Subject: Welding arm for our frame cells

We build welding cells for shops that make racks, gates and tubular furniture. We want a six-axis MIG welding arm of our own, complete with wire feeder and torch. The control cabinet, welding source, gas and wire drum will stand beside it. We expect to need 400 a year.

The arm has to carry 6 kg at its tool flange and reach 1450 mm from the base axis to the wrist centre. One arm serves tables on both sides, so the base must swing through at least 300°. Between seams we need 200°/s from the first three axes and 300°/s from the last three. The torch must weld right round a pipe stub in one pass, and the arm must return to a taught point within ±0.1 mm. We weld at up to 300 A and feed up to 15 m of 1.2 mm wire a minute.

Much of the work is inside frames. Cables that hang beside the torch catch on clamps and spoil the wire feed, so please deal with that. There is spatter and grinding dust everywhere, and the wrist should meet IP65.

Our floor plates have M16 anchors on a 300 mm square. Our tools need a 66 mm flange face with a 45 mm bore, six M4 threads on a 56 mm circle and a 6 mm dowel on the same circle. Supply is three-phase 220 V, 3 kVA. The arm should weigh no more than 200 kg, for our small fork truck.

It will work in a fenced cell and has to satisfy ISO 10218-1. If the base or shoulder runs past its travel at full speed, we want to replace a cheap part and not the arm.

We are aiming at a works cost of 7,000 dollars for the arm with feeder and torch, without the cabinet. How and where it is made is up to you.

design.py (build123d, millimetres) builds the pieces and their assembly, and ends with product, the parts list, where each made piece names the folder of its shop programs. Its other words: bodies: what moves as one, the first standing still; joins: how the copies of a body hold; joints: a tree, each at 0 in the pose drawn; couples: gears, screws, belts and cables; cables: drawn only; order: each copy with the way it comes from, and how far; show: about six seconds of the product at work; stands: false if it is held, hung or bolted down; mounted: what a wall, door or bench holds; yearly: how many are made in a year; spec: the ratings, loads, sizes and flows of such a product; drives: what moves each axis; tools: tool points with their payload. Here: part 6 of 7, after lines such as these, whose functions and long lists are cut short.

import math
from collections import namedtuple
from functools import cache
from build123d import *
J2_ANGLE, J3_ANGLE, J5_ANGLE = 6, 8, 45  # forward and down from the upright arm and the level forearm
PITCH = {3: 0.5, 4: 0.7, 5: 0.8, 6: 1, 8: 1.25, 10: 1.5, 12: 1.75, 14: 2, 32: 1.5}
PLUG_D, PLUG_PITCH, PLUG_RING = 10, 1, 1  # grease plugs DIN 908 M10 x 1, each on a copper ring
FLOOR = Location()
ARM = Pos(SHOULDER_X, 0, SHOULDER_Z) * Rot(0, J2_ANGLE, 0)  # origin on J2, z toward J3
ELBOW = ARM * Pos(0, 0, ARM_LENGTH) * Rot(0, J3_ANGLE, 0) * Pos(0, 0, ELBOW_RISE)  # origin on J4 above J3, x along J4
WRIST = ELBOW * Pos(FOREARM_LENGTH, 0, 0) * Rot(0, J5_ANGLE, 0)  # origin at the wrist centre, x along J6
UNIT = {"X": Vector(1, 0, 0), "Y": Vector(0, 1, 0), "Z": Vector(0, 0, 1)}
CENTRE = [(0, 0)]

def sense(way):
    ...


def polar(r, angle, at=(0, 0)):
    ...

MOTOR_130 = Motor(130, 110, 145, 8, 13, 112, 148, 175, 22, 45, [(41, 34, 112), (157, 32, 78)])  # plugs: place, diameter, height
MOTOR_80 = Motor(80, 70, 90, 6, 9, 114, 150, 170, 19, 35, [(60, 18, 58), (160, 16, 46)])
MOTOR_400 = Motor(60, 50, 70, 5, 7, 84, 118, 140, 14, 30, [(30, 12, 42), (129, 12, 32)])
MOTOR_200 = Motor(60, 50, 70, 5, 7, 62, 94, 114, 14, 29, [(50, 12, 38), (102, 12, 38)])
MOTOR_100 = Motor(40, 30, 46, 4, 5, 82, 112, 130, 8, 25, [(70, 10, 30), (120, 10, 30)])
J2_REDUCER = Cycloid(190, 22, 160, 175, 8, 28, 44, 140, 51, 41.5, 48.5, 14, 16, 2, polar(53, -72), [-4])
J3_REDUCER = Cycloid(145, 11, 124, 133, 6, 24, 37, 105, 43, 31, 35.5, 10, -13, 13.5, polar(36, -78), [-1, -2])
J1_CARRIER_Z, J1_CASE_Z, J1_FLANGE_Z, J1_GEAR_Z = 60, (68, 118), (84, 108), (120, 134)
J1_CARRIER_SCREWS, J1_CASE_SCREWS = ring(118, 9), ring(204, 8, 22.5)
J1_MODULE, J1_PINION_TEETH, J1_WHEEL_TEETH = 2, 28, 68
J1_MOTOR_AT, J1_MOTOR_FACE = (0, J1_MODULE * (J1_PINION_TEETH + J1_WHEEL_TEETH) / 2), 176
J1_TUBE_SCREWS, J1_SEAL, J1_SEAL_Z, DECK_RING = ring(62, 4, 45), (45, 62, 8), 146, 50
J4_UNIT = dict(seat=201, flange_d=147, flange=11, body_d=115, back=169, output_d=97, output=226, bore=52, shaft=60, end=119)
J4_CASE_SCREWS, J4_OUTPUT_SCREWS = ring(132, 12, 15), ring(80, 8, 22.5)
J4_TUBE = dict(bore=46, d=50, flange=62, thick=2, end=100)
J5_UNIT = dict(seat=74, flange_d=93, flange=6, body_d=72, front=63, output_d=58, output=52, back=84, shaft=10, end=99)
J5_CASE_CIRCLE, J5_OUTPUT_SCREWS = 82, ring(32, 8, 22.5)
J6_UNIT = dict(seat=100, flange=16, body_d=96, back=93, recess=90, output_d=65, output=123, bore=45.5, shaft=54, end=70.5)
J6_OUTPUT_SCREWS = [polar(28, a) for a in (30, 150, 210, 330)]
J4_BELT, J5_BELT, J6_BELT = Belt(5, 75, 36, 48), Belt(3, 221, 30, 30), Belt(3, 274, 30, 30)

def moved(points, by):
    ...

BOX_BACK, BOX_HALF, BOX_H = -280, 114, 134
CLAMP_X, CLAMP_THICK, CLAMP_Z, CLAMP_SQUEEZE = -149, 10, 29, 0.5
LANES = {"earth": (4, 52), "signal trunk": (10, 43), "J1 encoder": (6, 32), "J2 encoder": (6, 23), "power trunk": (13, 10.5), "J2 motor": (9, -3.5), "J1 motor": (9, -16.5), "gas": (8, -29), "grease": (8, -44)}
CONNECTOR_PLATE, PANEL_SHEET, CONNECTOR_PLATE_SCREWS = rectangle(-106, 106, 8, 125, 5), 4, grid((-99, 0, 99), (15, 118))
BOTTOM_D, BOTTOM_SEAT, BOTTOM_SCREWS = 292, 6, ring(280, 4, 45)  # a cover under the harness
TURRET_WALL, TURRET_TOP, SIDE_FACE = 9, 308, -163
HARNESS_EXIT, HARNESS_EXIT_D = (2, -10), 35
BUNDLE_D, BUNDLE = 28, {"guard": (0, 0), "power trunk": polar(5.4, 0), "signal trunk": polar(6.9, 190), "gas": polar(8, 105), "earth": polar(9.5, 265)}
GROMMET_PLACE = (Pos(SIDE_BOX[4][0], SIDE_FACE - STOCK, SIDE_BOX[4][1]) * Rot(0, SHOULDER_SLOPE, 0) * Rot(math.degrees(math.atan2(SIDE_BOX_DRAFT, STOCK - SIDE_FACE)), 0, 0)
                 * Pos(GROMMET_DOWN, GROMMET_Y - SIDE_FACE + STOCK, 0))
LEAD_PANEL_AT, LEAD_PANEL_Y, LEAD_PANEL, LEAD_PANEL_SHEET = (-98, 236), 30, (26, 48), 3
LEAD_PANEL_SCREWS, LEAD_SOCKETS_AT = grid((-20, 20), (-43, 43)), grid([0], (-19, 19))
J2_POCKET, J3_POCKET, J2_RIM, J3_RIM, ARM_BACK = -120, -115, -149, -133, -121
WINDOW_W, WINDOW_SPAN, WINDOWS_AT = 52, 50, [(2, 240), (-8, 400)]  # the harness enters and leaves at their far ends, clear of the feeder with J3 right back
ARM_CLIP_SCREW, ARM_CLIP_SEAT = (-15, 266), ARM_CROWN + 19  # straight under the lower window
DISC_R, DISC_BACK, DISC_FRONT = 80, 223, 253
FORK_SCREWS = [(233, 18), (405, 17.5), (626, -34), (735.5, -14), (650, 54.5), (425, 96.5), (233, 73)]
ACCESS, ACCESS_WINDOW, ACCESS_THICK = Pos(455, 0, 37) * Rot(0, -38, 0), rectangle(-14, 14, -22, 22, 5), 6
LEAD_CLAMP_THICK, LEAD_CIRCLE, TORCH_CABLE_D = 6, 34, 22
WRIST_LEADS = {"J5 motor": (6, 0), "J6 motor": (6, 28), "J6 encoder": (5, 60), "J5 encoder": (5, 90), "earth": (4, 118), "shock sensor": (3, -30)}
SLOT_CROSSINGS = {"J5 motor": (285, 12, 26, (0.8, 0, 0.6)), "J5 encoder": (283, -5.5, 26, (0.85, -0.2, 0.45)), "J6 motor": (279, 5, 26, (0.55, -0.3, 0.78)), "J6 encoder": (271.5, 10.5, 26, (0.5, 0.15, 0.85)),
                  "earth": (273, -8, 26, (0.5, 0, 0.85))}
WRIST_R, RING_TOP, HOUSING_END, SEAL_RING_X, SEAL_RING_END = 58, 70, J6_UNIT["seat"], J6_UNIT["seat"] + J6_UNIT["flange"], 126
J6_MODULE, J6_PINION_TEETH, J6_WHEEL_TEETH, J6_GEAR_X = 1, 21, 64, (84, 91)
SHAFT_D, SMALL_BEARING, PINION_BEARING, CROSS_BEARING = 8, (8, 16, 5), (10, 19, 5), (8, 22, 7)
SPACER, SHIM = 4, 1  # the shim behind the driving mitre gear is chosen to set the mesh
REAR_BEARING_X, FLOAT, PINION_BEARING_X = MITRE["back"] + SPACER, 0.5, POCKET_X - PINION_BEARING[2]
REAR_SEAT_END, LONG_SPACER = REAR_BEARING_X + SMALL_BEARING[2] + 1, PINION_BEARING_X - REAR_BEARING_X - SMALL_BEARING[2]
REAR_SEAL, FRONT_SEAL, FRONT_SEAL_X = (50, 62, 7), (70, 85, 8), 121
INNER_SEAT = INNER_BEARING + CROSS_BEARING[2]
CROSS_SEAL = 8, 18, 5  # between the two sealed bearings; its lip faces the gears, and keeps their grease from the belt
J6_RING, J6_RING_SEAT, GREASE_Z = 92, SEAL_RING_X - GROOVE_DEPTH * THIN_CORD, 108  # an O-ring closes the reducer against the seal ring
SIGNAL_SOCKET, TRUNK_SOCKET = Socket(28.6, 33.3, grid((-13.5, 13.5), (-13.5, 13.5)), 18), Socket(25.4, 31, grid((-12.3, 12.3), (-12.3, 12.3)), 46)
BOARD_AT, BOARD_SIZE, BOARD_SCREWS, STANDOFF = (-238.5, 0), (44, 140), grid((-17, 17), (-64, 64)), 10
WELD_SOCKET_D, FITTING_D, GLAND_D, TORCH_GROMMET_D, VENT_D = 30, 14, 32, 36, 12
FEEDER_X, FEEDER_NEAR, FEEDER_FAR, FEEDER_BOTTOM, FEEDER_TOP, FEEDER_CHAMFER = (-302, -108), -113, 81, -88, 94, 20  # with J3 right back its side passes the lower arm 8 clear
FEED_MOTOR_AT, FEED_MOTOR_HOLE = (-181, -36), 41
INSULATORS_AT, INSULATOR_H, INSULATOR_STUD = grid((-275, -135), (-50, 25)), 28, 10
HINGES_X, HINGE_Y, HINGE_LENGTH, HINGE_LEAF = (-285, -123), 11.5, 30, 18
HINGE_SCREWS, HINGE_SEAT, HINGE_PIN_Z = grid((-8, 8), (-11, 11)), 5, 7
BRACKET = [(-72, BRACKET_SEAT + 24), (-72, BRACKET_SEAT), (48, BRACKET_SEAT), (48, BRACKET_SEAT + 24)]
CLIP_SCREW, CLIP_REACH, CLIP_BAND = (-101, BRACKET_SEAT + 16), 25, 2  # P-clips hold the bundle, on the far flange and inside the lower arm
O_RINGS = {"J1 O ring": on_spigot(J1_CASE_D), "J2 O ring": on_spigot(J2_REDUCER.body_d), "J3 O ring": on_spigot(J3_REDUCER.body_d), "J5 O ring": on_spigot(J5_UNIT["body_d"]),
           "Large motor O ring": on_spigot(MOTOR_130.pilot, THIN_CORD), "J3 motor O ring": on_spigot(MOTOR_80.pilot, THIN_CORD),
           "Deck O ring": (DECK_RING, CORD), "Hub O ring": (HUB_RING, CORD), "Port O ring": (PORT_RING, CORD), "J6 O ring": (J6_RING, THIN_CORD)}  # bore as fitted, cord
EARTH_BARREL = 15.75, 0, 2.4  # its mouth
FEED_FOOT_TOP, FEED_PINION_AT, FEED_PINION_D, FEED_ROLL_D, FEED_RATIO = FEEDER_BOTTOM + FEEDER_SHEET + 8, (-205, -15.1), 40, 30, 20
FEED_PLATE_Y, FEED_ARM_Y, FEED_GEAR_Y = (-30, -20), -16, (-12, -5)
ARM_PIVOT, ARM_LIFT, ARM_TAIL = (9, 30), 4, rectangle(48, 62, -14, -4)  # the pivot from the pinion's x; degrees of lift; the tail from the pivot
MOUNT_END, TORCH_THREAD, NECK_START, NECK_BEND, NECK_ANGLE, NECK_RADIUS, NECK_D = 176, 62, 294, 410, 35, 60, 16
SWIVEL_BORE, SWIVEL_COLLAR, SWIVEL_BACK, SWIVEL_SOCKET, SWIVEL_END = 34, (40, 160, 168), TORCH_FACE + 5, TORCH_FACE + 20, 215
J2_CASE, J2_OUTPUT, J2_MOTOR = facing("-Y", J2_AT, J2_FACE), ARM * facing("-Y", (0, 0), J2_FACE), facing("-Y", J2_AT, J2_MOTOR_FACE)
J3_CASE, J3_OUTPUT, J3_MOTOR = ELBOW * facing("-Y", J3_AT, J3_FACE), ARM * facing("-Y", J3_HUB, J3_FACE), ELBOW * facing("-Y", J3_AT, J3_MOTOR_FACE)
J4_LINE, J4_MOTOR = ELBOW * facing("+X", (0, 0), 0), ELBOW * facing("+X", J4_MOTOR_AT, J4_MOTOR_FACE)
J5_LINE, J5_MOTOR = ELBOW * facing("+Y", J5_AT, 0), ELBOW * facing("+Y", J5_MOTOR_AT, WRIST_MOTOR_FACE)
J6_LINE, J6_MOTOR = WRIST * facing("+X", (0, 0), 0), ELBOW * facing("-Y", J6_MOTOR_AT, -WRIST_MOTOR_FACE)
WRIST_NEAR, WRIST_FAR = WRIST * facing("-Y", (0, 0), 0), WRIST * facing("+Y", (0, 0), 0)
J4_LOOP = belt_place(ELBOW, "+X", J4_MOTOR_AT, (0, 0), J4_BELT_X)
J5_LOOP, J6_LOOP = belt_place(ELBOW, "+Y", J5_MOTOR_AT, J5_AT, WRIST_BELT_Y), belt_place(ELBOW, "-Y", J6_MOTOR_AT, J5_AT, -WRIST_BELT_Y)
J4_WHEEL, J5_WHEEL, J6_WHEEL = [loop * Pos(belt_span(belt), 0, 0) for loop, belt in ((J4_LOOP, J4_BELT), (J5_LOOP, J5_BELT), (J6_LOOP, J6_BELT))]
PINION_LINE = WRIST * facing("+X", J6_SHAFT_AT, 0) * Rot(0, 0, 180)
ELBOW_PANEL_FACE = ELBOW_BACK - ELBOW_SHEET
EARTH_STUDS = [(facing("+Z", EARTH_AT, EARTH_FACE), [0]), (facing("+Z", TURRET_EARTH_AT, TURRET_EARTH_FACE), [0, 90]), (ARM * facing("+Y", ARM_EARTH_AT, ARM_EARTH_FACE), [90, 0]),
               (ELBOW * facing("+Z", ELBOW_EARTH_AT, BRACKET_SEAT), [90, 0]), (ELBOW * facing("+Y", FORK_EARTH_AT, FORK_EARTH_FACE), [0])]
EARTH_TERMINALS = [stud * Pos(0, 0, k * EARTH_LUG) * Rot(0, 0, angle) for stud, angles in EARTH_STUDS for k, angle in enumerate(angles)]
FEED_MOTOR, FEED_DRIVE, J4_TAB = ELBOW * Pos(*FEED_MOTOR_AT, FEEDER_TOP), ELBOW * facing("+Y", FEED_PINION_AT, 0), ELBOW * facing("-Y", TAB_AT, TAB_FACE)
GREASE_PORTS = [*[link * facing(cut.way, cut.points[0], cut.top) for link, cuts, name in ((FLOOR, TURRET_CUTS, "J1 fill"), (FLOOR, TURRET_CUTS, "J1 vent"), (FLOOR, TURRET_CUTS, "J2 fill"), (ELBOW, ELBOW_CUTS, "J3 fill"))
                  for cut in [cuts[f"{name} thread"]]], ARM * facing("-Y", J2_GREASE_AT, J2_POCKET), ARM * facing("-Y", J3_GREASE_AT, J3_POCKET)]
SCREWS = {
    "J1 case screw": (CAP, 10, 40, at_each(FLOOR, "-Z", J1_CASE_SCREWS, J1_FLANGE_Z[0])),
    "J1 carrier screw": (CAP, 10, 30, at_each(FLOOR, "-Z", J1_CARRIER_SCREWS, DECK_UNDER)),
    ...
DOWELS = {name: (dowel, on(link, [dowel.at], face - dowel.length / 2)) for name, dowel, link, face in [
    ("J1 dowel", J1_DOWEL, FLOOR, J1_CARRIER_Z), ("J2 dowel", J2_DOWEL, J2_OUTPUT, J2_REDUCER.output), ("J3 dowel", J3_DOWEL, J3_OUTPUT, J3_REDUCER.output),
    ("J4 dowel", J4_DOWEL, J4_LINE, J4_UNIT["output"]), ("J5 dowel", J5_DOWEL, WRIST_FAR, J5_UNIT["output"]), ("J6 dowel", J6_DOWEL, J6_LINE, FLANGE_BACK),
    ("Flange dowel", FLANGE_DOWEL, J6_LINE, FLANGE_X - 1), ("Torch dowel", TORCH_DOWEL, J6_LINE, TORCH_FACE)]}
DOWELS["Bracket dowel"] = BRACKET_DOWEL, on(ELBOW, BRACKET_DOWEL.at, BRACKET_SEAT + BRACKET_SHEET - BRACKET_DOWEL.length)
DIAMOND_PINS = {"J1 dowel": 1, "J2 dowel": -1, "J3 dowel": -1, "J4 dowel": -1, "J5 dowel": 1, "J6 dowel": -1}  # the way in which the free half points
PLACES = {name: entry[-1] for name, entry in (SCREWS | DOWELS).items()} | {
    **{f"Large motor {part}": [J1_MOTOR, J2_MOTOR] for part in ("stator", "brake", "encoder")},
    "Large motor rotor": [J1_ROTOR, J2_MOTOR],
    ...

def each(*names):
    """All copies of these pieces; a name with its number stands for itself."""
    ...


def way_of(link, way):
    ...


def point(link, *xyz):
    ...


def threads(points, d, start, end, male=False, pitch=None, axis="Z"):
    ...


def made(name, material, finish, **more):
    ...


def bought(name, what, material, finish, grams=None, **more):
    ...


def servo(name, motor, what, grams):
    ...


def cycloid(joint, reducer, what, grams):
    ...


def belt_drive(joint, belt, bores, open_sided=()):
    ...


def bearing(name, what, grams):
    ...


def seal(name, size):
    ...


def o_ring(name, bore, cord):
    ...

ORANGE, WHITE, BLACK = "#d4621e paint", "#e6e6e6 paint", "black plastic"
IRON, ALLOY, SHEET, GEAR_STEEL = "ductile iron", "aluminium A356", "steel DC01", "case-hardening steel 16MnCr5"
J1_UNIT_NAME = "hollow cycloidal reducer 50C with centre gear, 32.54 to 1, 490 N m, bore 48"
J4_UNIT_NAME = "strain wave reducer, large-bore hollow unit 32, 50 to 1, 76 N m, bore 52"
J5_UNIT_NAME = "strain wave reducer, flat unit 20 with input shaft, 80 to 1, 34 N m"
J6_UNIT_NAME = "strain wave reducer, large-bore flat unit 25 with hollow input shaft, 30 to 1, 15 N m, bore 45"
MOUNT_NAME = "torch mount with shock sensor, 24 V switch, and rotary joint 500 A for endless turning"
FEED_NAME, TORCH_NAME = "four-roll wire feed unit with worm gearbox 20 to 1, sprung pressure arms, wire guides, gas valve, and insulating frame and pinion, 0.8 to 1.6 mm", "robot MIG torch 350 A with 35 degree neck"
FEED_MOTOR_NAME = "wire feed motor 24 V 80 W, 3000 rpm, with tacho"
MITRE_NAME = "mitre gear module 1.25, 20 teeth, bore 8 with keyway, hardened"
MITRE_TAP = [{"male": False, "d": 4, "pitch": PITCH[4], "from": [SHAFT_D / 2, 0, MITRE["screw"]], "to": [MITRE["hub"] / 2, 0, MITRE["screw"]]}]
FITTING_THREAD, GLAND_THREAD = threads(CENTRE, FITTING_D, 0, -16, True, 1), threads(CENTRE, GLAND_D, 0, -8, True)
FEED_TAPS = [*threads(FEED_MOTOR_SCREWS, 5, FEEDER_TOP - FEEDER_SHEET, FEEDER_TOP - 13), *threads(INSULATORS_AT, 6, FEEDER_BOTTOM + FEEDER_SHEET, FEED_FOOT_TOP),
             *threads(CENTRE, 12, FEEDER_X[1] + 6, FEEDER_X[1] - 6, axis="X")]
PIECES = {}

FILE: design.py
for entry in [
    made("Base", IRON, ORANGE), made("Turret", IRON, WHITE), made("Lower arm", IRON, WHITE),
    made("Elbow housing", ALLOY, WHITE), made("Forearm", ALLOY, WHITE), made("Wrist housing", ALLOY, WHITE), made("Near fork cover", ALLOY, ORANGE), made("Far fork cover", ALLOY, ORANGE),
    made("J1 cable tube", "steel C45", "blackened steel"), made("J1 pinion", GEAR_STEEL, "ground steel"), made("J4 cable tube", "acetal (POM)", "white plastic"),
    made("Trunnion", "steel C45", "blackened steel"), made("Cross shaft", "alloy steel 42CrMo4", "bright steel"), made("Pinion shaft", GEAR_STEEL, "ground steel"),
    made("Ring gear", "alloy steel 42CrMo4", "bright steel"), made("Tool flange", "alloy steel 42CrMo4", "blackened steel"),
    made("Seal ring", "aluminium 6061-T6", WHITE), made("Insulating flange", "phenolic laminate", BLACK),
    made("Screw cap", "PA12", "#e6e6e6 plastic"), made("Stop block", "structural steel S355", "blackened steel"),
    made("Connector plate", SHEET, ORANGE), made("Battery lid", SHEET, ORANGE), made("Side cover", SHEET, ORANGE), made("Top cover", SHEET, ORANGE),
    made("Elbow cover", SHEET, WHITE), made("Gland plate", "mild steel S235", WHITE), made("Washer plate", "steel C45", "zinc steel"),
    *[made(f"{joint} motor plate", "mild steel S235", "zinc steel") for joint in ("J4", "J5", "J6")],
    made("Zero tab", "aluminium 5052-H32", "#c01010 paint"), made("Slit grommet", "rubber EPDM", "#e6e6e6 rubber"), made("Fork gasket", "foam", "black rubber"),
    made("Feeder bracket", "structural steel S355", "#77797b paint"),  # the cold-forming grade S355MC, which bends at one thickness
    made("Feeder hood", SHEET, ORANGE), made("Feeder door", SHEET, ORANGE), made("Feeder front", SHEET, WHITE), made("Feeder back", SHEET, WHITE),
    made("Battery board", "FR4", "green"), made("Harness clamp", "rubber NBR", "black rubber"), made("Lead clamp", "rubber NBR", "black rubber"),
    made("Bearing keeper", SHEET, "zinc steel"),
    made("Stop post", "structural steel S355", "blackened steel"), made("Stop pad", "rubber NBR", "black rubber"), made("Access plug", "rubber NBR", "black rubber"), made("Motor collar", "foam", "black rubber"),
    made("Bottom cover", SHEET, ORANGE), made("Notched tab", "aluminium 5052-H32", "#c01010 paint"),
    made("Pinion washer", "steel C45", "blackened steel"), made("Well plug", "foam", "black rubber"), made("Lead panel", SHEET, WHITE), made("Elbow hatch", SHEET, WHITE), made("Washer ring", "steel C45", "zinc steel"),
    servo("Large motor", MOTOR_130, "AC servo motor 130 frame, 220 V 1.5 kW, 7.2 N m, 4000 rpm, with shaft seal, 24 V brake and absolute encoder", 8200),
    servo("J3 motor", MOTOR_80, "AC servo motor 80 frame, 220 V 750 W, 2.4 N m, 5000 rpm, with shaft seal, 24 V brake and absolute encoder", 3300),
    servo("J4 motor", MOTOR_400, "AC servo motor 60 frame, 220 V 400 W, 1.27 N m, 6000 rpm, with 24 V brake and absolute encoder", 1700),
    servo("J5 motor", MOTOR_200, "AC servo motor 60 frame, 220 V 200 W, 0.64 N m, 6000 rpm, with 24 V brake and absolute encoder", 1250),
    servo("J6 motor", MOTOR_100, "AC servo motor 40 frame, 220 V 100 W, 0.32 N m, 6000 rpm, with 24 V brake and absolute encoder", 700),
    bought("J1 reducer case", J1_UNIT_NAME, "alloy steel", "grey steel", 5200),
    bought("J1 reducer carrier", J1_UNIT_NAME, "alloy steel", "bright steel", 7800, threads=threads(J1_CARRIER_SCREWS, 10, J1_CARRIER_Z, J1_CARRIER_Z + 20)),
    bought("J1 centre gear", J1_UNIT_NAME, "alloy steel", "ground steel", 1600),
    cycloid("J2", J2_REDUCER, "cycloidal reducer 40E with input gear, 105 to 1, 412 N m", 9600), cycloid("J3", J3_REDUCER, "cycloidal reducer 20E with input gear, 105 to 1, 167 N m", 4800),
    bought("J4 reducer case", J4_UNIT_NAME, "alloy steel", "grey steel", 1900), bought("J4 reducer input", J4_UNIT_NAME, "alloy steel", "bright steel", 600),
    bought("J4 reducer output", J4_UNIT_NAME, "bearing steel", "bright steel", 900, threads=threads(J4_OUTPUT_SCREWS, 5, J4_UNIT["output"], J4_UNIT["output"] - 12)),
    bought("J5 reducer case", J5_UNIT_NAME, "alloy steel", "#c9c9c9 steel", 420), bought("J5 reducer input", J5_UNIT_NAME, "alloy steel", "bright steel", 130),
    bought("J5 reducer output", J5_UNIT_NAME, "bearing steel", "#d8d8d8 steel", 380, threads=threads(J5_OUTPUT_SCREWS, 4, J5_UNIT["output"], J5_UNIT["output"] + 8)),
    bought("J6 reducer case", J6_UNIT_NAME, "alloy steel", WHITE, 800, threads=threads([(0, GREASE_Z)], 4, WRIST_R, WRIST_R - 10, axis="Y")), bought("J6 reducer input", J6_UNIT_NAME, "alloy steel", "bright steel", 240),
    bought("J6 reducer output", J6_UNIT_NAME, "bearing steel", "bright steel", 340, threads=threads(J6_OUTPUT_SCREWS, 4, J6_UNIT["output"], J6_UNIT["output"] - 10)),
    belt_drive("J4", J4_BELT, (MOTOR_400.shaft, J4_UNIT["shaft"]), ["motor"]), belt_drive("J5", J5_BELT, (MOTOR_200.shaft, J5_UNIT["shaft"])), belt_drive("J6", J6_BELT, (MOTOR_100.shaft, SHAFT_D)),
    *[bought(f"{role} mitre gear", f"{MITRE_NAME}, {role.lower()}", "alloy steel", "bright steel", threads=MITRE_TAP) for role in ("Driving", "Driven")],
    *[bought(f"{name} spacer", f"spacer sleeve 8 x {outside} x {length}", "steel", "bright steel") for name, outside, length in (("Short", 10.5, SPACER), ("Long", 11.5, LONG_SPACER))],
    bought("Key", "parallel key DIN6885 A 2 x 2 x 8, steel C45", "steel C45", "bright steel", 0.24), bought("Shim", "shim ring 8 x 14 x 1, steel, DIN 988", "steel", "bright steel"),
    bearing("Small bearing", "BEARING 688", 4), bearing("Pinion bearing", "BEARING 6800", 5), bearing("Cross bearing", "deep groove ball bearing 608-2RS, 8 x 22 x 7, sealed", 12),
    bearing("Support bearing", "thin section bearing 60 x 78 x 10, radial, sealed, clearance C3, 11.4 kN", 105), bearing("J1 bearing", "thin section bearing 55 x 72 x 9, radial, open, 8.8 kN", 83),
    seal("J1 tube seal", J1_SEAL), seal("J6 rear seal", REAR_SEAL), seal("J6 front seal", FRONT_SEAL), seal("Cross shaft seal", CROSS_SEAL), bought("End cover", "sealing end cover 45 x 4, nbr", "rubber NBR", "#e6e6e6 rubber"),
    bought("Belt window cover", "sealing end cover 26 x 4, nbr", "rubber NBR", "#e6e6e6 rubber"), bought("Earth lead grommet", "rubber grommet for a 12 mm hole, 12 x 4, 3 mm panel", "rubber", "black rubber"),
    bought("Stop buffer", "polyurethane sleeve 28 x 22 x 20, 90 Shore A", "rubber", "black rubber"), bought("J1 tube liner", "polyethylene tube 40 x 1, cut to length", "HDPE", "white plastic"),
    bought("Grease elbow", "swivel elbow push-in fitting 8, M10 x 1", "brass", "brass", threads=threads(CENTRE, PLUG_D, 0, -8, True, PLUG_PITCH)),
    bought("Grease outlet", "bulkhead push-in fitting 8, M14 x 1, with blanking plug", "brass", "brass", threads=FITTING_THREAD),
    *[o_ring(name, *size) for name, size in O_RINGS.items()],
    bought("Grease plug", "screw plug DIN908 M10x1, steel, hexagon socket 5", "mild steel S235", "zinc steel", threads=threads(CENTRE, PLUG_D, -1.5, -8, True, PLUG_PITCH)),
    bought("Plug ring", "flat sealing ring DIN 7603 10 x 14 x 1, copper, for M10", "copper", "copper"), bought("Gasket ring", "shim ring 3 x 6 x 1, steel, DIN 988", "steel", "bright steel"),
    bought("Harness grommet", "rubber grommet for a 35 mm hole, 35 x 28, 2 mm panel", "rubber", "black rubber"), bought("Torch cable grommet", "rubber grommet for a 36 mm hole, 36 x 24, 3 mm panel", "rubber", "black rubber"),
    bought("Edge guard", "edge guard strip for 6 to 8 mm, cut to length", "rubber", "black rubber"),
    bought("Cable tie", "cable tie 4.8 x 160", "PA6", BLACK, flexible=True), *[bought(name, f"rubber-lined P-clip 28, 12 wide, M{d}", "steel", "zinc steel", 14) for name, d in (("Harness clip", 5), ("Arm clip", 6))],
    bought("Lead seal", "silicone sealant, neutral cure", "silicone", "#e6e6e6 rubber"), bought("Earth terminal", "bare ring terminal 4 mm2, M5", "copper, tinned", "tin", 1.5),
    bought("Vent plug", "snap-in breather plug 12", "rubber", "black rubber"),
    bought("Turret gland", "conduit gland M32 x 1.5 with blanking insert", "PA6", BLACK, threads=GLAND_THREAD), bought("Elbow gland", "flat conduit gland M32 x 1.5 with blanking insert", "PA6", BLACK, threads=GLAND_THREAD),
    bought("Power socket", "heavy-duty connector 24B, bulkhead housing with 46-pole insert, 500 V 16 A", "aluminium", "grey paint", 330),
    bought("Signal socket", "circular connector shell 18, flange socket, 32-pole, 600 V 7.5 A", "aluminium", "nickel", 50),
    *[bought(f"{name} connector", "circular connector shell 16, flange socket with plug, 26-pole, 600 V 7.5 A", "aluminium", "nickel", 90) for name in ("Turret", "Trunk")],
    bought("Stop pin", "hardened dowel pin 16 m6 x 50, steel, ISO 8734", "bearing steel", "ground steel"),
    bought("Welding socket", "welding cable panel socket 50-70, 400 A, insulated", "brass", BLACK, 130, threads=threads(CENTRE, WELD_SOCKET_D, 0, -16, True, 1.5)),
    bought("Welding socket nut", "panel nut M30 x 1.5", "PA6", BLACK, threads=threads(CENTRE, WELD_SOCKET_D, 0, -4, False, 1.5)),
    bought("Gas inlet", "bulkhead push-in fitting 8, M14 x 1", "brass", "brass", threads=FITTING_THREAD),
    bought("Blue water fitting", "bulkhead quick coupling 8, M14 x 1, blue", "brass", "#1c22c8 plastic", threads=FITTING_THREAD),
    bought("Red water fitting", "bulkhead quick coupling 8, M14 x 1, red", "brass", "#d0604a plastic", threads=FITTING_THREAD),
    bought("Fitting nut", "panel nut M14 x 1", "brass", "brass", threads=threads(CENTRE, FITTING_D, 0, -4, False, 1)),
    bought("Insulator", "stand-off insulator 24 x 28, M6 insert and stud", "bakelite", "#3a3a3c plastic", 30, threads=threads(CENTRE, 6, 0, 11) + threads(CENTRE, 6, INSULATOR_H, INSULATOR_H + INSULATOR_STUD, True)),
    *[bought(f"Hinge {leaf} leaf", "nylon torque hinge 30 x 36, friction 0.4 N m", "PA6", "#303032 plastic", 6) for leaf in ("hood", "door")],
    bought("Feed unit", FEED_NAME, "PA6-GF30", "#45454f plastic", 1500, threads=FEED_TAPS), bought("Pressure arm", FEED_NAME, "aluminium", "aluminium", 40),
    bought("Feed worm", FEED_NAME, "steel", "bright steel", 120), bought("Feed drive shaft", FEED_NAME, "steel", "bright steel", 105), bought("Feed pinion", FEED_NAME, "PA6-GF30", "#45454f plastic", 14),
    bought("Inlet guide", FEED_NAME, "acetal (POM)", "white plastic", 2), bought("Centre guide", FEED_NAME, "brass", "brass", 11), bought("Outlet guide", FEED_NAME, "brass", "brass", 12),
    bought("Feed spindle", FEED_NAME, "steel", "bright steel", 45, threads=threads(CENTRE, 5, 5, FEED_GEAR_Y[1])),
    bought("Feed roll", "V-groove feed roll 30 x 10, for 1.2 wire", "tool steel", "bright steel", 50),
    bought("Torch cable socket", "central torch connector 500 A with M12 stem, cable lug and gas nipple", "brass", "brass", 240, threads=threads(CENTRE, 12, 0, -10, True)),
    bought("Feed motor", FEED_MOTOR_NAME, "steel", "#1c1c1c paint", 750), bought("Feed motor rotor", FEED_MOTOR_NAME, "steel", "bright steel", 350),
    bought("Torch mount", MOUNT_NAME, "aluminium", "#1c1c1c paint", 460, threads=threads(CENTRE, TORCH_THREAD, MOUNT_END, MOUNT_END + 14, True, 1.5)), bought("Torch swivel", MOUNT_NAME, "brass", "brass", 260),
    bought("Torch body", TORCH_NAME, "aluminium", "#1c1c1c paint", 520, threads=threads(CENTRE, TORCH_THREAD, MOUNT_END, MOUNT_END + 16, False, 1.5)),
    bought("Torch neck", TORCH_NAME, "copper", "#1c1c1c paint", 230), bought("Contact tip", TORCH_NAME, "copper", "copper", 75), bought("Gas nozzle", TORCH_NAME, "copper", "#1c1c1c paint", 70),
    {"Standoff": {"bought": f"STANDOFF M3x{STANDOFF}"}, "Clinch nut": {"bought": "CLINCH M3"}, "Root washer": {"bought": "ISO7089 M5"}},
    {name: {"bought": f"ISO2338 {dowel.d}x{dowel.length}"} for name, (dowel, _) in DOWELS.items() if name not in DIAMOND_PINS},
    *[bought(name, f"hardened and ground diamond dowel pin {dowel.d} m6 x {dowel.length}, steel", "bearing steel", "ground steel") for name, (dowel, _) in DOWELS.items() if name in DIAMOND_PINS],
    # The reducers' screws are of class 12.9, the others of 8.8. All but those of lids and covers take medium thread locker, for which product has no word
    {name: {"bought": f"{standard} M{d}x{length}", "finish": "zinc steel" if d > 4 or name == "Ring screw" else "blackened steel"} for name, (standard, d, length, _) in SCREWS.items()},
]:
    PIECES |= entry


def numbered(name, *numbers):
    return [f"{name}-{k}" for k in numbers]


def grease_plugs(*numbers):
    return numbered("Plug ring", *numbers) + numbered("Grease plug", *numbers)


def motor_case(name, copy=1):
    return [f"{name} {part}-{copy}" for part in ("stator", "brake", "encoder")]


def whole_motor(name, copy=1):
    return [*motor_case(name, copy), f"{name} rotor-{copy}"]


HOOD_SIDE, DOOR_SIDE = (1, 2, 3, 4), (5, 6, 7, 8)  # the hinges' screws
HOOD_NUTS, DOOR_NUTS = each("Clinch nut")[5:9], each("Clinch nut")[9:]
BODIES = {
    "base": each("Base", "J1 reducer carrier", "J1 cable tube"),
    "turret": each("Turret", "J1 reducer case", "J1 O ring", "J1 tube seal", "J1 bearing outer ring", "J1 case screw", *motor_case("Large motor"), *motor_case("Large motor", 2), "J1 motor screw", "J2 motor screw", "J2 reducer case",
                   "J2 O ring", "J2 case screw", "Side cover", "Side cover screw", "Vent plug", "Top cover", "Top cover screw", "Harness grommet", "Slit grommet", "Turret gland",
                   "Large motor O ring", "Cable tie", "Stop pin", "Lead panel", "Lead panel screw", "Turret connector", "Turret socket screw", *numbered("Earth terminal", 2, 3), "Earth screw-2", *grease_plugs(1, 2, 3)),
    "lower arm": each("Lower arm", "J2 reducer output", "J3 reducer output", "Washer plate", "J2 output screw", "J3 output screw", "J2 dowel", "J3 dowel", "Hub O ring", *numbered("Port O ring", 1, 2), "Edge guard", "Arm clip",
                      "Arm clip screw", "Stop post", "Stop buffer", "Post screw", *numbered("Earth terminal", 4, 5), "Earth screw-3", *grease_plugs(5, 6)),
    "elbow": each("Elbow housing", "J3 reducer case", "J3 O ring", "J3 case screw", *motor_case("J3 motor"), "J3 motor screw", "J4 reducer case", "J4 case screw", *motor_case("J4 motor"), "J4 motor plate",
                  "J4 motor screw", "J4 plate screw", "J4 belt", "Elbow cover", "Elbow hatch", "Elbow cover screw", "Torch cable grommet", "Trunk connector", "Trunk socket screw", "Gland plate", "Gland plate screw", "Elbow gland",
                  "Feeder bracket", "Bracket screw", "Insulator", "Insulator screw", "Feeder hood", "Feeder front", "Feeder back", "Hinge hood leaf", *each("Clinch nut")[:9], "Hood screw", "Feed unit",
                  "Torch cable socket", "Welding socket", "Welding socket nut", "Feed motor", "Feed motor screw", "Blue water fitting", "Red water fitting", *numbered("Fitting nut", 2, 3, 4, 5),
                  *numbered("Hinge screw", *HOOD_SIDE), "J3 motor O ring", "Harness clip", "Clip screw", *grease_plugs(4), "Bracket dowel", "Motor collar", "Belt window cover", "Earth lead grommet",
                  *numbered("Earth terminal", 6, 7), "Earth screw-4", "Inlet guide", "Centre guide", "Outlet guide"),
    "forearm": each("Forearm", "Lead clamp", "Lead seal", "Gasket ring", "J4 reducer output", "J4 cable tube", "J4 output screw", "J4 dowel", "Near fork cover", "Far fork cover", "Fork gasket", "Cover screw",
                    "Notched tab", "Tab screw", "Root washer", "Access plug", "Earth terminal-8", "Earth screw-5", "J5 reducer case",
                    "J5 O ring", "J5 case screw", "Support bearing outer ring", *[n for j in ("J5", "J6") for n in (*motor_case(f"{j} motor"), f"{j} motor plate", f"{j} motor screw", f"{j} plate screw", f"{j} belt")]),
    "wrist": each("Wrist housing", "J5 reducer output", "J5 output screw", "J5 dowel", "Screw cap", "End cover", "Trunnion", "Trunnion screw", "Support bearing inner ring", "Small bearing outer ring", "Pinion bearing outer ring",
                  "Cross bearing outer ring", "J6 rear seal", "J6 reducer case", "Seal ring", "J6 front seal", "Ring screw", "Grease screw", "Zero tab", "Bearing keeper", "Keeper screw", "J6 O ring",
                  "Washer ring", "Cross shaft seal", "Wrist plug"),
    "flange": each("Tool flange", "J6 reducer output", "J6 output screw", "J6 dowel", "Flange dowel", "Torch dowel", "Insulating flange", "Flange screw", "Torch mount", "Torch screw", "Torch body", "Torch neck",
                   "Contact tip", "Gas nozzle"),
    "torch swivel": each("Torch swivel"),
    "J1 centre gear": each("J1 centre gear", "J1 bearing inner ring"),
    "J1 rotor": each("Large motor rotor-1", "J1 pinion", "Pinion washer", "J1 pinion screw"),
    "J2 rotor": each("Large motor rotor-2", "J2 input gear", "J2 gear screw"),
    "J3 rotor": each("J3 motor rotor", "J3 input gear", "J3 gear screw"),
    "J4 rotor": each("J4 motor rotor", "J4 motor pulley", "Set screw-1"),
    "J4 input": each("J4 reducer input", "J4 driven pulley", "Set screw-2"),
    "J5 rotor": each("J5 motor rotor", "J5 motor pulley", "Set screw-3"),
    "J5 input": each("J5 reducer input", "J5 driven pulley", "Set screw-4"),
    "J6 rotor": each("J6 motor rotor", "J6 motor pulley", "Set screw-5"),
    "J6 cross shaft": each("Cross shaft", "J6 driven pulley", "Set screw-6", "Driving mitre gear", "Set screw-8", *numbered("Key", 2, 3), "Shim", "Cross bearing inner ring"),
    "J6 pinion": each("Pinion shaft", "Driven mitre gear", "Set screw-7", "Key-1", "Short spacer", "Long spacer", "Small bearing inner ring", "Pinion bearing inner ring"),
    "J6 input": each("J6 reducer input", "Ring gear"),
    "door": each("Feeder door", "Hinge door leaf", *numbered("Hinge screw", *DOOR_SIDE), *DOOR_NUTS),
    "door screw": each("Door screw"),
    "feed rotor": each("Feed motor rotor", "Feed worm"),
    "feed": each("Feed drive shaft", "Feed pinion"),
    **{f"pressure arm {k}": each(f"Pressure arm-{k}") for k in (1, 2)},
    **{f"roll {k}": each(f"Feed spindle-{k}", f"Feed roll-{k}", f"Feed roll screw-{k}") for k in (1, 2, 3, 4)},
}


def hinge(name, carrier, body, place, way="+Z", limits=None, drawn=0):
    return {"name": name, "type": "hinge", "on": carrier, "moves": body, "at": point(place, 0, 0, 0), "axis": way_of(place, way), **({"range": [v - drawn for v in limits]} if limits else {})}


DOOR_OPEN, DOOR_SCREW_OUT = 108, 7 * 360  # the door opens until it meets the feed motor; its weight turns it with 0.55 N m at most, and the two hinges hold 0.8
# The six ranges are the controller's, counted from the upright arm and the level forearm. J1 and J2 have buffered stops behind theirs; all six have safety-rated soft limits.
JOINTS = [
    hinge("J1", "base", "turret", Pos(0, 0, J1_FLANGE_Z[0]), "+Z", (-170, 170)),
    hinge("J2", "turret", "lower arm", J2_CASE, "-Z", (-92, 140), J2_ANGLE),
    hinge("J3", "lower arm", "elbow", J3_CASE, "-Z", (-120, 87), J3_ANGLE),
    hinge("J4", "elbow", "forearm", J4_LINE * Pos(0, 0, J4_UNIT["seat"]), "+Z", (-170, 170)),
    hinge("J5", "forearm", "wrist", WRIST, "+Y", (-118, 140), J5_ANGLE),
    hinge("J6", "wrist", "flange", J6_LINE * Pos(0, 0, GREASE_Z), "+Z", (-360, 360)),
    *[hinge(body, carrier, body, place) for body, carrier, place in [
        ("J1 centre gear", "turret", Pos(0, 0, J1_GEAR_Z[0])), ("J1 rotor", "turret", Pos(*J1_MOTOR_AT, J1_MOTOR_FACE)), ("J2 rotor", "turret", J2_MOTOR), ("J3 rotor", "elbow", J3_MOTOR),
        ("J4 input", "elbow", J4_WHEEL), ("J4 rotor", "elbow", J4_LOOP), ("J5 input", "forearm", J5_WHEEL), ("J5 rotor", "forearm", J5_LOOP),
        ("J6 pinion", "wrist", PINION_LINE * Pos(0, 0, PINION_BEARING_X)), ("J6 cross shaft", "wrist", WRIST_NEAR * Pos(0, 0, INNER_SEAT)), ("J6 rotor", "forearm", J6_LOOP),
        ("J6 input", "wrist", J6_LINE * Pos(0, 0, HOUSING_END)), ("torch swivel", "flange", J6_LINE * Pos(0, 0, SWIVEL_COLLAR[1]))]],
    hinge("door screw", "elbow", "door screw", PLACES["Door screw"][0], "+Z", (0, DOOR_SCREW_OUT)) | {"type": "screw", "pitch": PITCH[3], "comes_out": True},
    hinge("door", "elbow", "door", ELBOW * Pos(HINGES_X[0], HINGE_Y, FEEDER_TOP + HINGE_PIN_Z), "+X", (0, DOOR_OPEN)) | {"after": {"door screw": DOOR_SCREW_OUT}, "holds_by": ["Hinge door leaf-1", "Hinge hood leaf-1"]},
    hinge("feed", "elbow", "feed", FEED_DRIVE * Pos(0, 0, FEED_MOTOR_AT[1]), "-Z"), hinge("feed rotor", "elbow", "feed rotor", FEED_MOTOR),
    *[hinge(f"pressure arm {k}", "elbow", f"pressure arm {k}", place, "+Z", (0, ARM_LIFT)) | {"holds_by": [f"Pressure arm-{k}", "Feed unit-1"]} for k, place in enumerate(PLACES["Pressure arm"], 1)],
    *[hinge(f"roll {k}", "elbow" if k % 2 else f"pressure arm {k // 2}", f"roll {k}", place * Pos(0, 0, FEED_ARM_Y)) for k, place in enumerate(PLACES["Feed spindle"], 1)],
]
COUPLES = [
    {"follows": "J1 centre gear", "drive": "J1", "ratio": 32.54, "between": each("J1 centre gear", "J1 reducer carrier"), "unit": True},
    {"follows": "J1 rotor", "drive": "J1 centre gear", "ratio": -J1_WHEEL_TEETH / J1_PINION_TEETH, "between": each("J1 pinion", "J1 centre gear")},
    {"follows": "J2 rotor", "drive": "J2", "ratio": -105, "between": each("J2 input gear", "J2 reducer output"), "unit": True},
    {"follows": "J3 rotor", "drive": "J3", "ratio": 105, "between": each("J3 input gear", "J3 reducer output"), "unit": True},
    {"follows": "J4 input", "drive": "J4", "ratio": -50, "between": each("J4 reducer input", "J4 reducer output"), "unit": True},
    {"follows": "J4 rotor", "drive": "J4 input", "between": each("J4 motor pulley", "J4 driven pulley"), "belt": "J4 belt-1"},
    {"follows": "J5 input", "drive": "J5", "ratio": -80, "between": each("J5 reducer input", "J5 reducer output"), "unit": True},
    {"follows": "J5 rotor", "drive": "J5 input", "between": each("J5 motor pulley", "J5 driven pulley"), "belt": "J5 belt-1"},
    {"follows": "J6 input", "drive": "J6", "ratio": -30, "between": each("J6 reducer input", "J6 reducer output"), "unit": True},
    {"follows": "J6 pinion", "drive": "J6 input", "ratio": -J6_WHEEL_TEETH / J6_PINION_TEETH, "between": each("Pinion shaft", "Ring gear")},
    {"follows": "J6 cross shaft", "drive": "J6 pinion", "ratio": -1, "between": each("Driving mitre gear", "Driven mitre gear")},
    # This belt passes J5, so the J6 motor also turns with J5, which the controller cancels; a couple has one driver only
    {"follows": "J6 rotor", "drive": "J6 cross shaft", "between": each("J6 motor pulley", "J6 driven pulley"), "belt": "J6 belt-1"},
    {"follows": "feed rotor", "drive": "feed", "ratio": FEED_RATIO, "between": each("Feed worm", "Feed drive shaft"), "unit": True},
    *[{"follows": f"roll {k}", "drive": "feed", "ratio": FEED_PINION_D / FEED_ROLL_D, "between": each(f"Feed spindle-{k}", "Feed pinion"), "unit": True} for k in (1, 3)],
    *[{"follows": f"roll {k + 1}", "drive": f"roll {k}", "ratio": -1, "between": numbered("Feed spindle", k + 1, k), "unit": True} for k in (1, 3)],
]
# Each rating is the lesser of the reducer's and of what the motor gives through the gearing.
# Stretched out level with 6 kg on top of the torch, J2 holds 470 N m: 5.6 of its motor's 7.2 N m. That is over the 40E's 412, a rating for 6000 hours at 15 rpm,
# and under half its peak. J3 then holds 149 N m, J4 16 and J5 14. The motors give their peak up to about 2000 rpm, so the controller eases the ramps toward full speed.
DRIVES = [{"joint": joint, "by": [f"{motor} stator-{copy}", f"{motor} rotor-{copy}"], "rated": rated, "peak": peak, "speed": speed, "brake": True} | ({"with": "J5"} if joint == "J6" else {})
          for joint, motor, copy, rated, peak, speed in [("J1", "Large motor", 1, 440, 1225, 228), ("J2", "Large motor", 2, 412, 1029, 228), ("J3", "J3 motor", 1, 167, 412, 285),
                                                         ("J4", "J4 motor", 1, 56, 170, 407), ("J5", "J5 motor", 1, 34, 74, 352), ("J6", "J6 motor", 1, 15, 25, 360)]]
DRIVES += [{"joint": "feed", "by": each("Feed motor", "Feed motor rotor"), "rated": 3, "peak": 6, "speed": 900, "brake": False}]  # 18 m of wire a minute, pushed with 150 N
# The wrist's flat joints (housing to J6 reducer and to trunnion, J6 output to tool flange) are laid in flange sealant, for which product has no word
JOINS = [[*each(a, b), how] for a, b, how in [
    *[(f"Standoff-{k + 1}", "Battery lid", "press") for k in range(len(BOARD_SCREWS))],
    *[(f"Clinch nut-{k}", sheet, "press") for k, sheet in enumerate(["Feeder back"] * 2 + ["Feeder front"] * 2 + ["Feeder hood"] * 5 + ["Feeder door"] * 4, 1)],
    ("Harness clamp", "Base", "press"), ("Lead clamp", "Forearm", "press"), ("Stop pin", "Turret", "press"), *[(f"{name} guide", "Feed unit", "press") for name in ("Inlet", "Centre", "Outlet")],
    ("Slit grommet", "Turret", "glue"), ("Notched tab", "Forearm", "glue"), ("Zero tab", "Wrist housing", "glue"), ("Lead seal", "Forearm", "glue"), ("Motor collar", "J4 motor brake", "press"),
    *[(pad, "Stop block", "glue") for pad in each("Stop pad", "Well plug")], *[(dowel, "Elbow housing", "press") for dowel in each("Bracket dowel")],
    ("Stop buffer", "Stop post", "press"), ("Access plug", "Forearm", "press"), ("Belt window cover", "Elbow housing", "press"), ("J1 tube liner", "J1 cable tube", "press"),
    ("J1 bearing inner ring", "J1 centre gear", "press"), ("Feed worm", "Feed motor rotor", "press"),
    ("Screw cap", "Wrist housing", "glue"),  # it lies in a bead of silicone, and is prised out to reach the screws
    ("J1 tube seal", "Turret", "press"), ("J6 rear seal", "Wrist housing", "press"), ("J6 front seal", "Seal ring", "press"), ("End cover", "Wrist housing", "press"), ("Cross shaft seal", "Trunnion", "press"),
    *[(f"{name} dowel", piece, "press") for name, piece in (("J1", "Base"), ("J2", "Lower arm"), ("J3", "Lower arm"), ("J4", "Forearm"), ("J5", "Wrist housing"), ("J6", "Tool flange"),
                                                            ("Flange", "Tool flange"), ("Torch", "Insulating flange"))],
    ("Support bearing inner ring", "Trunnion", "press"), ("Ring gear", "J6 reducer input", "press"), ("Pinion bearing outer ring", "Wrist housing", "press"),
    ("Pinion bearing inner ring", "Pinion shaft", "press"), *[(ring_copy, "Cross shaft", "press") for ring_copy in each("Cross bearing inner ring")],
]]


def first(*names):
    return {"put": each(*names)}


def put(link, way, travel, *names):
    return {"put": [n for name in names for n in ([name] if name[0] == "@" else each(name))], "from": way_of(link, way), "travel": travel}


def led(link, names, *moves):
    """Round a corner: the moves lead from its place outward."""
    return {"put": names, "path": [[round(v, 4) for v in (link * Pos(*move)).position - link.position] for move in moves]}


def drive_in(*names):
    """Screws go in along their own axes."""
    steps = []
    for copy in each(*names):
        name, number = copy.rsplit("-", 1)
        step = put(PLACES[name][int(number) - 1], "+Z", SCREWS[name][2] + 4, copy)
        if steps and all(steps[-1][key] == step[key] for key in ("from", "travel")) and steps[-1]["put"][0].startswith(name):
            steps[-1]["put"] += step["put"]
        else:
            steps.append(step)
    return steps


def group(name, *steps):
    return {"group": name, "steps": list(steps)}


def both_rings(name, copy=1):
    return f"{name} inner ring-{copy}", f"{name} outer ring-{copy}"


def motor_group(joint, place, set_screw_copy):
    return group(f"{joint} motor", first(*whole_motor(f"{joint} motor")), put(place, "+Z", 40, f"{joint} motor plate"), *drive_in(f"{joint} motor screw"),
                 put(place, "+Z", 30, f"{joint} motor pulley"), *drive_in(f"Set screw-{set_screw_copy}"))


def plug_in(*numbers):
    return [put(GREASE_PORTS[k - 1], "+Z", 170 if k == 1 else 12, name) for k in numbers for name in grease_plugs(k)]

def earth_on(number):
    """The terminals of one earth stud, and its screw."""
    before, (stud, angles) = sum(len(angles) for _, angles in EARTH_STUDS[:number - 1]), EARTH_STUDS[number - 1]
    return [*[put(stud, "+Z", 25, f"Earth terminal-{before + k + 1}") for k in range(len(angles))], *drive_in(f"Earth screw-{number}")]


def key_in(number):
    return put(PLACES["Key"][number - 1], "+Z", 5, f"Key-{number}")


def belt_on(joint):
    # An endless belt: it is laid over its pulleys with the motor plate loose, which is then pushed tight in its slots
    return {"put": each(f"{joint} belt"), "in_place": "wound"}


ORDER = [
    first("Base"), put(FLOOR, "+Z", 85, "Stop block"), put(FLOOR, "+Z", 75, "Stop screw"), put(FLOOR, "+Z", 25, "Well plug"), put(FLOOR, "+Z", 15, "Stop pad"),
    put(FLOOR, "+Z", 150, "Earth terminal-1"), *drive_in("Earth screw-1"), put(FLOOR, "+Z", 15, "Deck O ring-1", "Port O ring-3", "J1 dowel"),
    group("J1 reducer", first("J1 reducer case", "J1 reducer carrier", "J1 centre gear"), put(FLOOR, "+Z", 40, "J1 O ring"), put(FLOOR, "+Z", 15, *both_rings("J1 bearing"))),
    group("turret", first("Turret"), put(FLOOR, "-Z", 45, "Stop pin"), put(FLOOR, "-Z", 60, "J1 tube seal"), put(FLOOR, "-Z", 60, "@J1 reducer"), *drive_in("J1 case screw")),
    put(FLOOR, "+Z", 120, "@turret"), *drive_in("J1 carrier screw"), put(FLOOR, "-Z", 10, "Deck O ring-2"), put(FLOOR, "-Z", 170, "J1 cable tube"), *drive_in("J1 tube screw"),
    put(FLOOR, "-Z", 170, "J1 tube liner"), put(FLOOR, "-Z", 15, "Grease elbow"),
    *[put(FLOOR, "+Z", 170, name) for name in (*numbered("Earth terminal", 2, 3), "Earth screw-2")],
    group("lead panel", first("Lead panel"), put(FLOOR, "-Y", 20, "Turret connector"), *drive_in("Turret socket screw")), put(FLOOR, "+Y", 55, "@lead panel"), *drive_in("Lead panel screw"),
    group("J1 motor", first(*whole_motor("Large motor")), put(FLOOR, "-Z", 50, "Large motor O ring-1"), put(FLOOR, "-Z", 50, "J1 pinion"), put(FLOOR, "-Z", 15, "Pinion washer"), *drive_in("J1 pinion screw")),
    put(FLOOR, "+Z", 200, "@J1 motor"), *drive_in("J1 motor screw"),
    group("J2 reducer", first("J2 reducer case", "J2 reducer output"), put(FLOOR, "+Y", 30, "J2 O ring")), put(FLOOR, "-Y", 60, "@J2 reducer"), *drive_in("J2 case screw"),
    group("J2 motor", first(*whole_motor("Large motor", 2)), put(FLOOR, "-Y", 50, "Large motor O ring-2"), put(FLOOR, "-Y", 50, "J2 input gear"), *drive_in("J2 gear screw")), put(FLOOR, "+Y", 130, "@J2 motor"), *drive_in("J2 motor screw"),
    group("lower arm", first("Lower arm"), put(FLOOR, "+Y", 15, "Hub O ring", *numbered("Port O ring", 1, 2), "J2 dowel", "J3 dowel"), put(FLOOR, "+Y", 60, "Arm clip"), put(FLOOR, "+Y", 65, "Arm clip screw"),
          put(FLOOR, "+Y", 15, "Edge guard"), *earth_on(3), put(FLOOR, "+Y", 55, "Stop post"), put(FLOOR, "+Y", 25, "Stop buffer"), put(ARM, "-X", 30, "Post screw")),
    put(FLOOR, "-Y", 70, "@lower arm"), put(FLOOR, "-Y", 90, "Washer plate"), *drive_in("J2 output screw"),
    group("J3 reducer", first("J3 reducer case", "J3 reducer output"), put(FLOOR, "+Y", 30, "J3 O ring")),
    group("J3 motor", first(*whole_motor("J3 motor")), put(FLOOR, "-Y", 40, "J3 motor O ring"), put(FLOOR, "-Y", 40, "J3 input gear"), *drive_in("J3 gear screw")),
    group("J4 reducer", first("J4 reducer case", "J4 reducer output", "J4 reducer input"), put(ELBOW, "-X", 30, "J4 driven pulley"), *drive_in("Set screw-2")),
    motor_group("J4", J4_MOTOR, 1),
    group("elbow cover", first("Elbow cover"), put(ELBOW, "-X", 10, "Torch cable grommet", "Earth lead grommet"), put(ELBOW, "-X", 25, "Trunk connector"), *drive_in("Trunk socket screw")),
    # The J4 belt is hung on the driven pulley first; the motor's pulley has no front flange, and slides into the loop.
    group("elbow", first("Elbow housing"), put(FLOOR, "-Y", 50, "@J3 reducer"), *drive_in("J3 case screw"), put(FLOOR, "+Y", 130, "@J3 motor"), *drive_in("J3 motor screw"),
          put(ELBOW, "+X", 120, "@J4 reducer"), *drive_in("J4 case screw"), put(ELBOW, "+X", 140, "J4 cable tube"), belt_on("J4"), put(ELBOW, "-X", 130, "@J4 motor"), *drive_in("J4 plate screw"),
          put(FLOOR, "+Y", 15, "Belt window cover"), led(ELBOW, ["@elbow cover"], (-15, 0, 0), (0, 110, 0)), put(FLOOR, "-Y", 90, "Elbow hatch"), *drive_in("Elbow cover screw"), put(ELBOW, "-X", 95, "Motor collar"),
          put(ELBOW, "-X", 60, "Feeder bracket"), put(ELBOW, "+Z", 15, "Bracket dowel"), *drive_in("Bracket screw"), *earth_on(4)),
    put(FLOOR, "+Y", 40, "@elbow"), *drive_in("J3 output screw"), *plug_in(1, 2, 3, 4, 5, 6),
    group("forearm", first("Forearm"), put(ELBOW, "-X", 35, "Lead clamp"), put(ELBOW, "-X", 15, "J4 dowel"), *earth_on(5)), put(ELBOW, "+X", 30, "@forearm"),
    put(ELBOW, "+X", 10, "Root washer"), *drive_in("J4 output screw"), put(ELBOW * ACCESS, "-Z", 10, "Access plug"),
    group("wrist housing", first("Wrist housing"), put(FLOOR, "+Y", 10, "J5 dowel"), put(FLOOR, "-Y", 20, "Washer ring"), *drive_in("Wrist plug")), put(WRIST, "+X", 150, "@wrist housing"),
    group("J5 reducer", first("J5 reducer case", "J5 reducer output", "J5 reducer input"), put(FLOOR, "-Y", 30, "J5 O ring"), put(FLOOR, "+Y", 20, "J5 driven pulley"), *drive_in("Set screw-4")),
    put(FLOOR, "+Y", 60, "@J5 reducer"), *drive_in("J5 case screw", "J5 output screw"), put(FLOOR, "-Y", 20, "Screw cap"), put(FLOOR, "+Y", 12, "End cover"),
    # The pinion shaft is dressed on the bench, each inner ring pressed on by a sleeve. It slides through the relieved bore into its gear, which is held through the open trunnion bore.
    group("pinion shaft", first("Pinion shaft"), put(WRIST, "-X", 80, "Bearing keeper"), put(WRIST, "-X", 80, *both_rings("Pinion bearing")), put(WRIST, "-X", 70, "Long spacer"),
          put(WRIST, "-X", 25, *both_rings("Small bearing")), put(WRIST, "-X", 20, "Short spacer"), key_in(1)),
    put(WRIST, "+X", 35, "J6 rear seal"), put(FLOOR, "-Y", 70, "Driven mitre gear"), put(WRIST, "+X", 100, "@pinion shaft"), *drive_in("Keeper screw", "Set screw-7"),
    group("cross shaft", first("Cross shaft"), key_in(2), put(FLOOR, "+Y", 20, "Driving mitre gear"), *drive_in("Set screw-8"), put(FLOOR, "-Y", 40, "Shim-1"), put(FLOOR, "-Y", 40, *both_rings("Cross bearing"))),
    group("trunnion", first("Trunnion"), put(FLOOR, "+Y", 25, *both_rings("Support bearing")), put(FLOOR, "+Y", 50, "@cross shaft"), put(FLOOR, "-Y", 30, "Cross shaft seal"),
          put(FLOOR, "-Y", 25, *both_rings("Cross bearing", 2)), put(FLOOR, "-Y", 20, "Shim-2"), key_in(3), put(FLOOR, "-Y", 20, "J6 driven pulley"), *drive_in("Set screw-6")),
    put(FLOOR, "-Y", 50, "@trunnion"), *drive_in("Trunnion screw"),
    group("tool flange", first("Tool flange"), put(WRIST, "-X", 15, "J6 dowel"), put(WRIST, "+X", 15, "Flange dowel")),
    group("flange", first("J6 reducer case", "J6 reducer output", "J6 reducer input"), *drive_in("Grease screw"), put(WRIST, "-X", 25, "Ring gear"), put(WRIST, "+X", 15, "J6 O ring"), put(WRIST, "+X", 20, "Seal ring"),
          put(WRIST, "+X", 15, "J6 front seal"), put(WRIST, "+X", 20, "@tool flange"), *drive_in("J6 output screw")),
    put(WRIST, "+X", 40, "@flange"), *drive_in("Ring screw"),
    motor_group("J5", J5_MOTOR, 3), put(FLOOR, "+Y", 150, "@J5 motor"), belt_on("J5"), *drive_in("J5 plate screw"),
    motor_group("J6", J6_MOTOR, 5), put(FLOOR, "-Y", 160, "@J6 motor"), belt_on("J6"), *drive_in("J6 plate screw"),
    {"put": each("Lead seal"), "in_place": "poured"},
    *[put(FLOOR, way, 20, *names) for k, (way, cover) in enumerate((("-Y", "Near fork cover"), ("+Y", "Far fork cover")))
      for names in ([f"Fork gasket-{k + 1}"], each("Gasket ring")[k * len(FORK_SCREWS):][:len(FORK_SCREWS)], [cover])], *drive_in("Cover screw"),
    put(FLOOR, "-Y", 5, "Zero tab", "Notched tab"), *drive_in("Tab screw"), put(FLOOR, "-Y", 15, "Gland plate"), *drive_in("Gland plate screw"), put(FLOOR, "-Y", 15, "Elbow gland"),
    group("feed unit", first("Feed unit", "Feed drive shaft", "Feed pinion", "Pressure arm", "Feed spindle", "Inlet guide", "Centre guide", "Outlet guide"),
          *[put(FLOOR, "+Y", 20, roll) for roll in each("Feed roll")], *drive_in("Feed roll screw"),
          put(ELBOW, "+X", 15, "Torch cable socket"), put(ELBOW, "-X", 25, "Welding socket"), put(ELBOW, "+X", 20, "Welding socket nut")),
    group("feed motor", first("Feed motor", "Feed motor rotor"), put(ELBOW, "-Z", 25, "Feed worm")),
    group("feeder", first("Feeder hood"), put(FLOOR, "-Y", 5, "Clinch nut-5"), put(ELBOW, "-Z", 5, *HOOD_NUTS), put(ELBOW, "-X", 270, "@feed unit"), put(ELBOW, "-Z", 15, "Insulator"),
          put(ELBOW, "+Z", 130, "@feed motor"), *drive_in("Feed motor screw")),
    put(ELBOW, "+Z", 30, "@feeder"), *drive_in("Insulator screw"), put(FLOOR, "+Y", 10, "Harness clip"), *drive_in("Clip screw"),
    group("door", first("Feeder door"), put(ELBOW, "-Z", 5, *DOOR_NUTS), *[put(ELBOW, "+Z", 10, f"Hinge hood leaf-{k}", f"Hinge door leaf-{k}") for k in (1, 2)], *drive_in(*numbered("Hinge screw", *DOOR_SIDE))),
    put(FLOOR, "+Y", 90, "@door"), *drive_in(*numbered("Hinge screw", *HOOD_SIDE)),
    *[step for k, (plate, way, back) in enumerate((("Feeder front", "+X", "-X"), ("Feeder back", "-X", "+X"))) for step in (
        group(plate, first(plate), put(FLOOR, "+Y", 5, *numbered("Clinch nut", 3 - 2 * k, 4 - 2 * k)), put(ELBOW, way, 25, f"Blue water fitting-{k + 1}", f"Red water fitting-{k + 1}"), put(ELBOW, back, 20, f"Fitting nut-{2 * k + 2}", f"Fitting nut-{2 * k + 3}")),
        put(ELBOW, way, 25, f"@{plate}"))],
    *drive_in("Hood screw", "Door screw"),
    put(WRIST, "+X", 75, "Insulating flange"), *drive_in("Flange screw"), put(WRIST, "+X", 10, "Torch dowel"), put(WRIST, "+X", 15, "Torch mount", "Torch swivel"), *drive_in("Torch screw"),
    put(WRIST, "+X", 45, "Torch body", "Torch neck", "Contact tip", "Gas nozzle"),
    group("connector plate", first("Connector plate"), put(FLOOR, "-X", 30, "Power socket", "Signal socket", "Gas inlet", "Grease outlet"), *drive_in("Power socket screw", "Signal socket screw"),
          put(FLOOR, "+X", 20, *numbered("Fitting nut", 1, 6))),
    put(FLOOR, "-X", 140, "Harness clamp"), put(FLOOR, "-X", 30, "@connector plate"), *drive_in("Connector plate screw"), put(FLOOR, "-Z", 15, "Bottom cover"), *drive_in("Bottom cover screw"),
    group("battery lid", first("Battery lid"), put(FLOOR, "+Z", 15, "Standoff"), put(FLOOR, "-Z", 10, "Battery board"), *drive_in("Board screw")), put(FLOOR, "+Z", 22, "@battery lid"), *drive_in("Battery lid screw"),
    put(FLOOR, "+Z", 15, "Top cover"), put(FLOOR, "+Z", 10, "Harness grommet"), {"put": each("Cable tie"), "in_place": "tied"}, *drive_in("Top cover screw"), put(FLOOR, "-Y", 15, "Side cover"), put(FLOOR, "-Y", 12, "Vent plug"), *drive_in("Side cover screw"),
    put(GROMMET_PLACE, "+Z", 10, "Slit grommet"), put(FLOOR, "-X", 15, "Turret gland"),
]


def heading(way):
    return UNIT[way[1]] * sense(way) if isinstance(way, str) else Vector(way).normalized()


def run(body, link, *stations):
    """Points of a cable on one body: (x, y, z, heading), in the frame of its link; a heading is an axis or a vector."""
    return [[body, point(link, *s[:3]), [round(v, 4) for v in (link * Pos(heading(s[3]))).position - link.position]] for s in stations]


def cable(d, *runs, finish="black rubber"):
    return {"d": d, "finish": finish, "through": [station for part in runs for station in part]}


def through_base(name, socket, x, y):
    """From the back of a socket through the clamp, under the deck and up the J1 tube."""
    (d, lane), low = LANES[name], BOTTOM_SEAT + 7
    return run("base", FLOOR, (*socket, "+X"), (CLAMP_X, lane, CLAMP_Z, "+X"), (x - 3.4 * d, y, low, "+X"), (x, y, low + 3.4 * d, "+Z"), (x, y, 100, "+Z"))


def in_bundle(name, body, link, *stations):
    """One line's points beside these of the bundle's middle."""
    frames = [Plane(s[:3], UNIT["X"] - heading(s[3]) * heading(s[3]).X, heading(s[3])) for s in stations]
    return run(body, link, *[(*frame.from_local_coords(BUNDLE[name]), s[3]) for frame, s in zip(frames, stations)])


def in_turret(name):
    """A service loop in the side box. With the tube it gives J1's 170 degrees 460 mm to twist and bend in."""
    return in_bundle(name, "turret", FLOOR, (0, 0, 166, "+Z"), (40, -66, 214, (0.25, -0.95, 0.1)), (-2, -122, 232, (-0.95, 0, 0.3)), (-38, -70, 252, (0.3, 0.95, 0.1)))


def behind_j2(name):
    """Out of the turret, in a bow. At the far end of J2's range the bundle wraps round the boss, which takes 665 mm; the bow holds 770."""
    return in_bundle(name, "turret", FLOOR, (*HARNESS_EXIT, TURRET_TOP - 8, "+Z"), (*HARNESS_EXIT, TURRET_TOP + 10, "+Z"), (-75, 150, 570, (-0.15, 0.3, 0.94)), (-25, 85, 675, (0.6, -0.8, 0.05)))


def to_elbow(name):
    """Through the lower arm and its clip, and in a bow behind J3 to the feeder's clip. J3's range takes 450 mm; the bow holds 520."""
    (enter, enter_z), (leave, leave_z), stand_off = *WINDOWS_AT, CLIP_BAND + BUNDLE_D / 2
    inside = (ARM_CLIP_SCREW[0] + CLIP_REACH, ARM_CLIP_SEAT + stand_off, ARM_CLIP_SCREW[1], "+Z")
    return (in_bundle(name, "lower arm", ARM, (enter, ARM_BACK - 4, enter_z - 27, (0.05, -0.8, 0.6)), inside, (leave, ARM_BACK - 4, leave_z + 20, (-0.1, 0.7, 0.7)))
            + in_bundle(name, "elbow", ELBOW, (-125, 50, -355, (-0.55, 0.8, 0.2)), (-140, 105, -245, (0.25, -0.1, 0.95)), (CLIP_SCREW[0] + CLIP_REACH, BRACKET[-1][0] + stand_off, CLIP_SCREW[1], "+Z")))


def trunk(name, socket, x, y):
    return through_base(name, socket, x, y) + in_turret(name) + behind_j2(name) + to_elbow(name)


def at_terminal(body, copy, way="-X"):
    return run(body, EARTH_TERMINALS[copy - 1], (*EARTH_BARREL, way))


def to_lead_panel(x, y, socket, off):
    """From the top of the J1 tube to its plug behind the panel."""
    u, v = moved([LEAD_SOCKETS_AT[socket]], LEAD_PANEL_AT)[0]
    return run("turret", FLOOR, (x - 6, y - 8, 196, (-0.35, -0.35, 0.87)), (u + 34, -52 + off, v + off, "-X"), (u - off, LEAD_PANEL_Y - TRUNK_SOCKET.length, v + off, "+Y"))


def tail(socket, off, *outside):
    """From the back of a socket on the panel to its motor."""
    u, v = moved([LEAD_SOCKETS_AT[socket]], LEAD_PANEL_AT)[0]
    return run("turret", FLOOR, (u - off, LEAD_PANEL_Y + 14, v + off, "+Y"), *outside)


def to_wrist(name, start, *inside):
    """From the elbow's cover in a loose turn round the torch cable, which winds and unwinds with J4, then through the plastic tube and the lead clamp."""
    angle, (lane, layer) = WRIST_LEADS[name][1], divmod(list(WRIST_LEADS).index(name), 2)
    (y, z), first_angle, last_angle = polar(LEAD_CIRCLE / 2, angle), -125, angle - 280
    loop = [(58 + 6 * lane + 3 * k, *polar(27 + 7 * layer, a), (0.15, *polar(1, a - 90))) for k, a in enumerate((first_angle, (first_angle + last_angle) / 2, last_angle))]
    return (run("elbow", ELBOW, (TRUNK_BACK, *start, "+X"), *loop, (J4_TUBE["end"] + 2, y, z, "+X"))
            + run("forearm", ELBOW, (DISC_FRONT - 3, y, z, "+X"), *([SLOT_CROSSINGS[name]] if name in SLOT_CROSSINGS else []), *inside))


POWER_BACK, SIGNAL_BACK, FITTING_BACK = (BOX_BACK - PANEL_SHEET + depth for depth in (18, 14, 16))
TRUNK_BACK, TRUNK_END, TORCH_BOW = ELBOW_PANEL_FACE + 14, ELBOW_PANEL_FACE - TRUNK_SOCKET.length, (600, 42)  # the torch cable's bow gives the 20 mm that J5 takes at the ends of its range
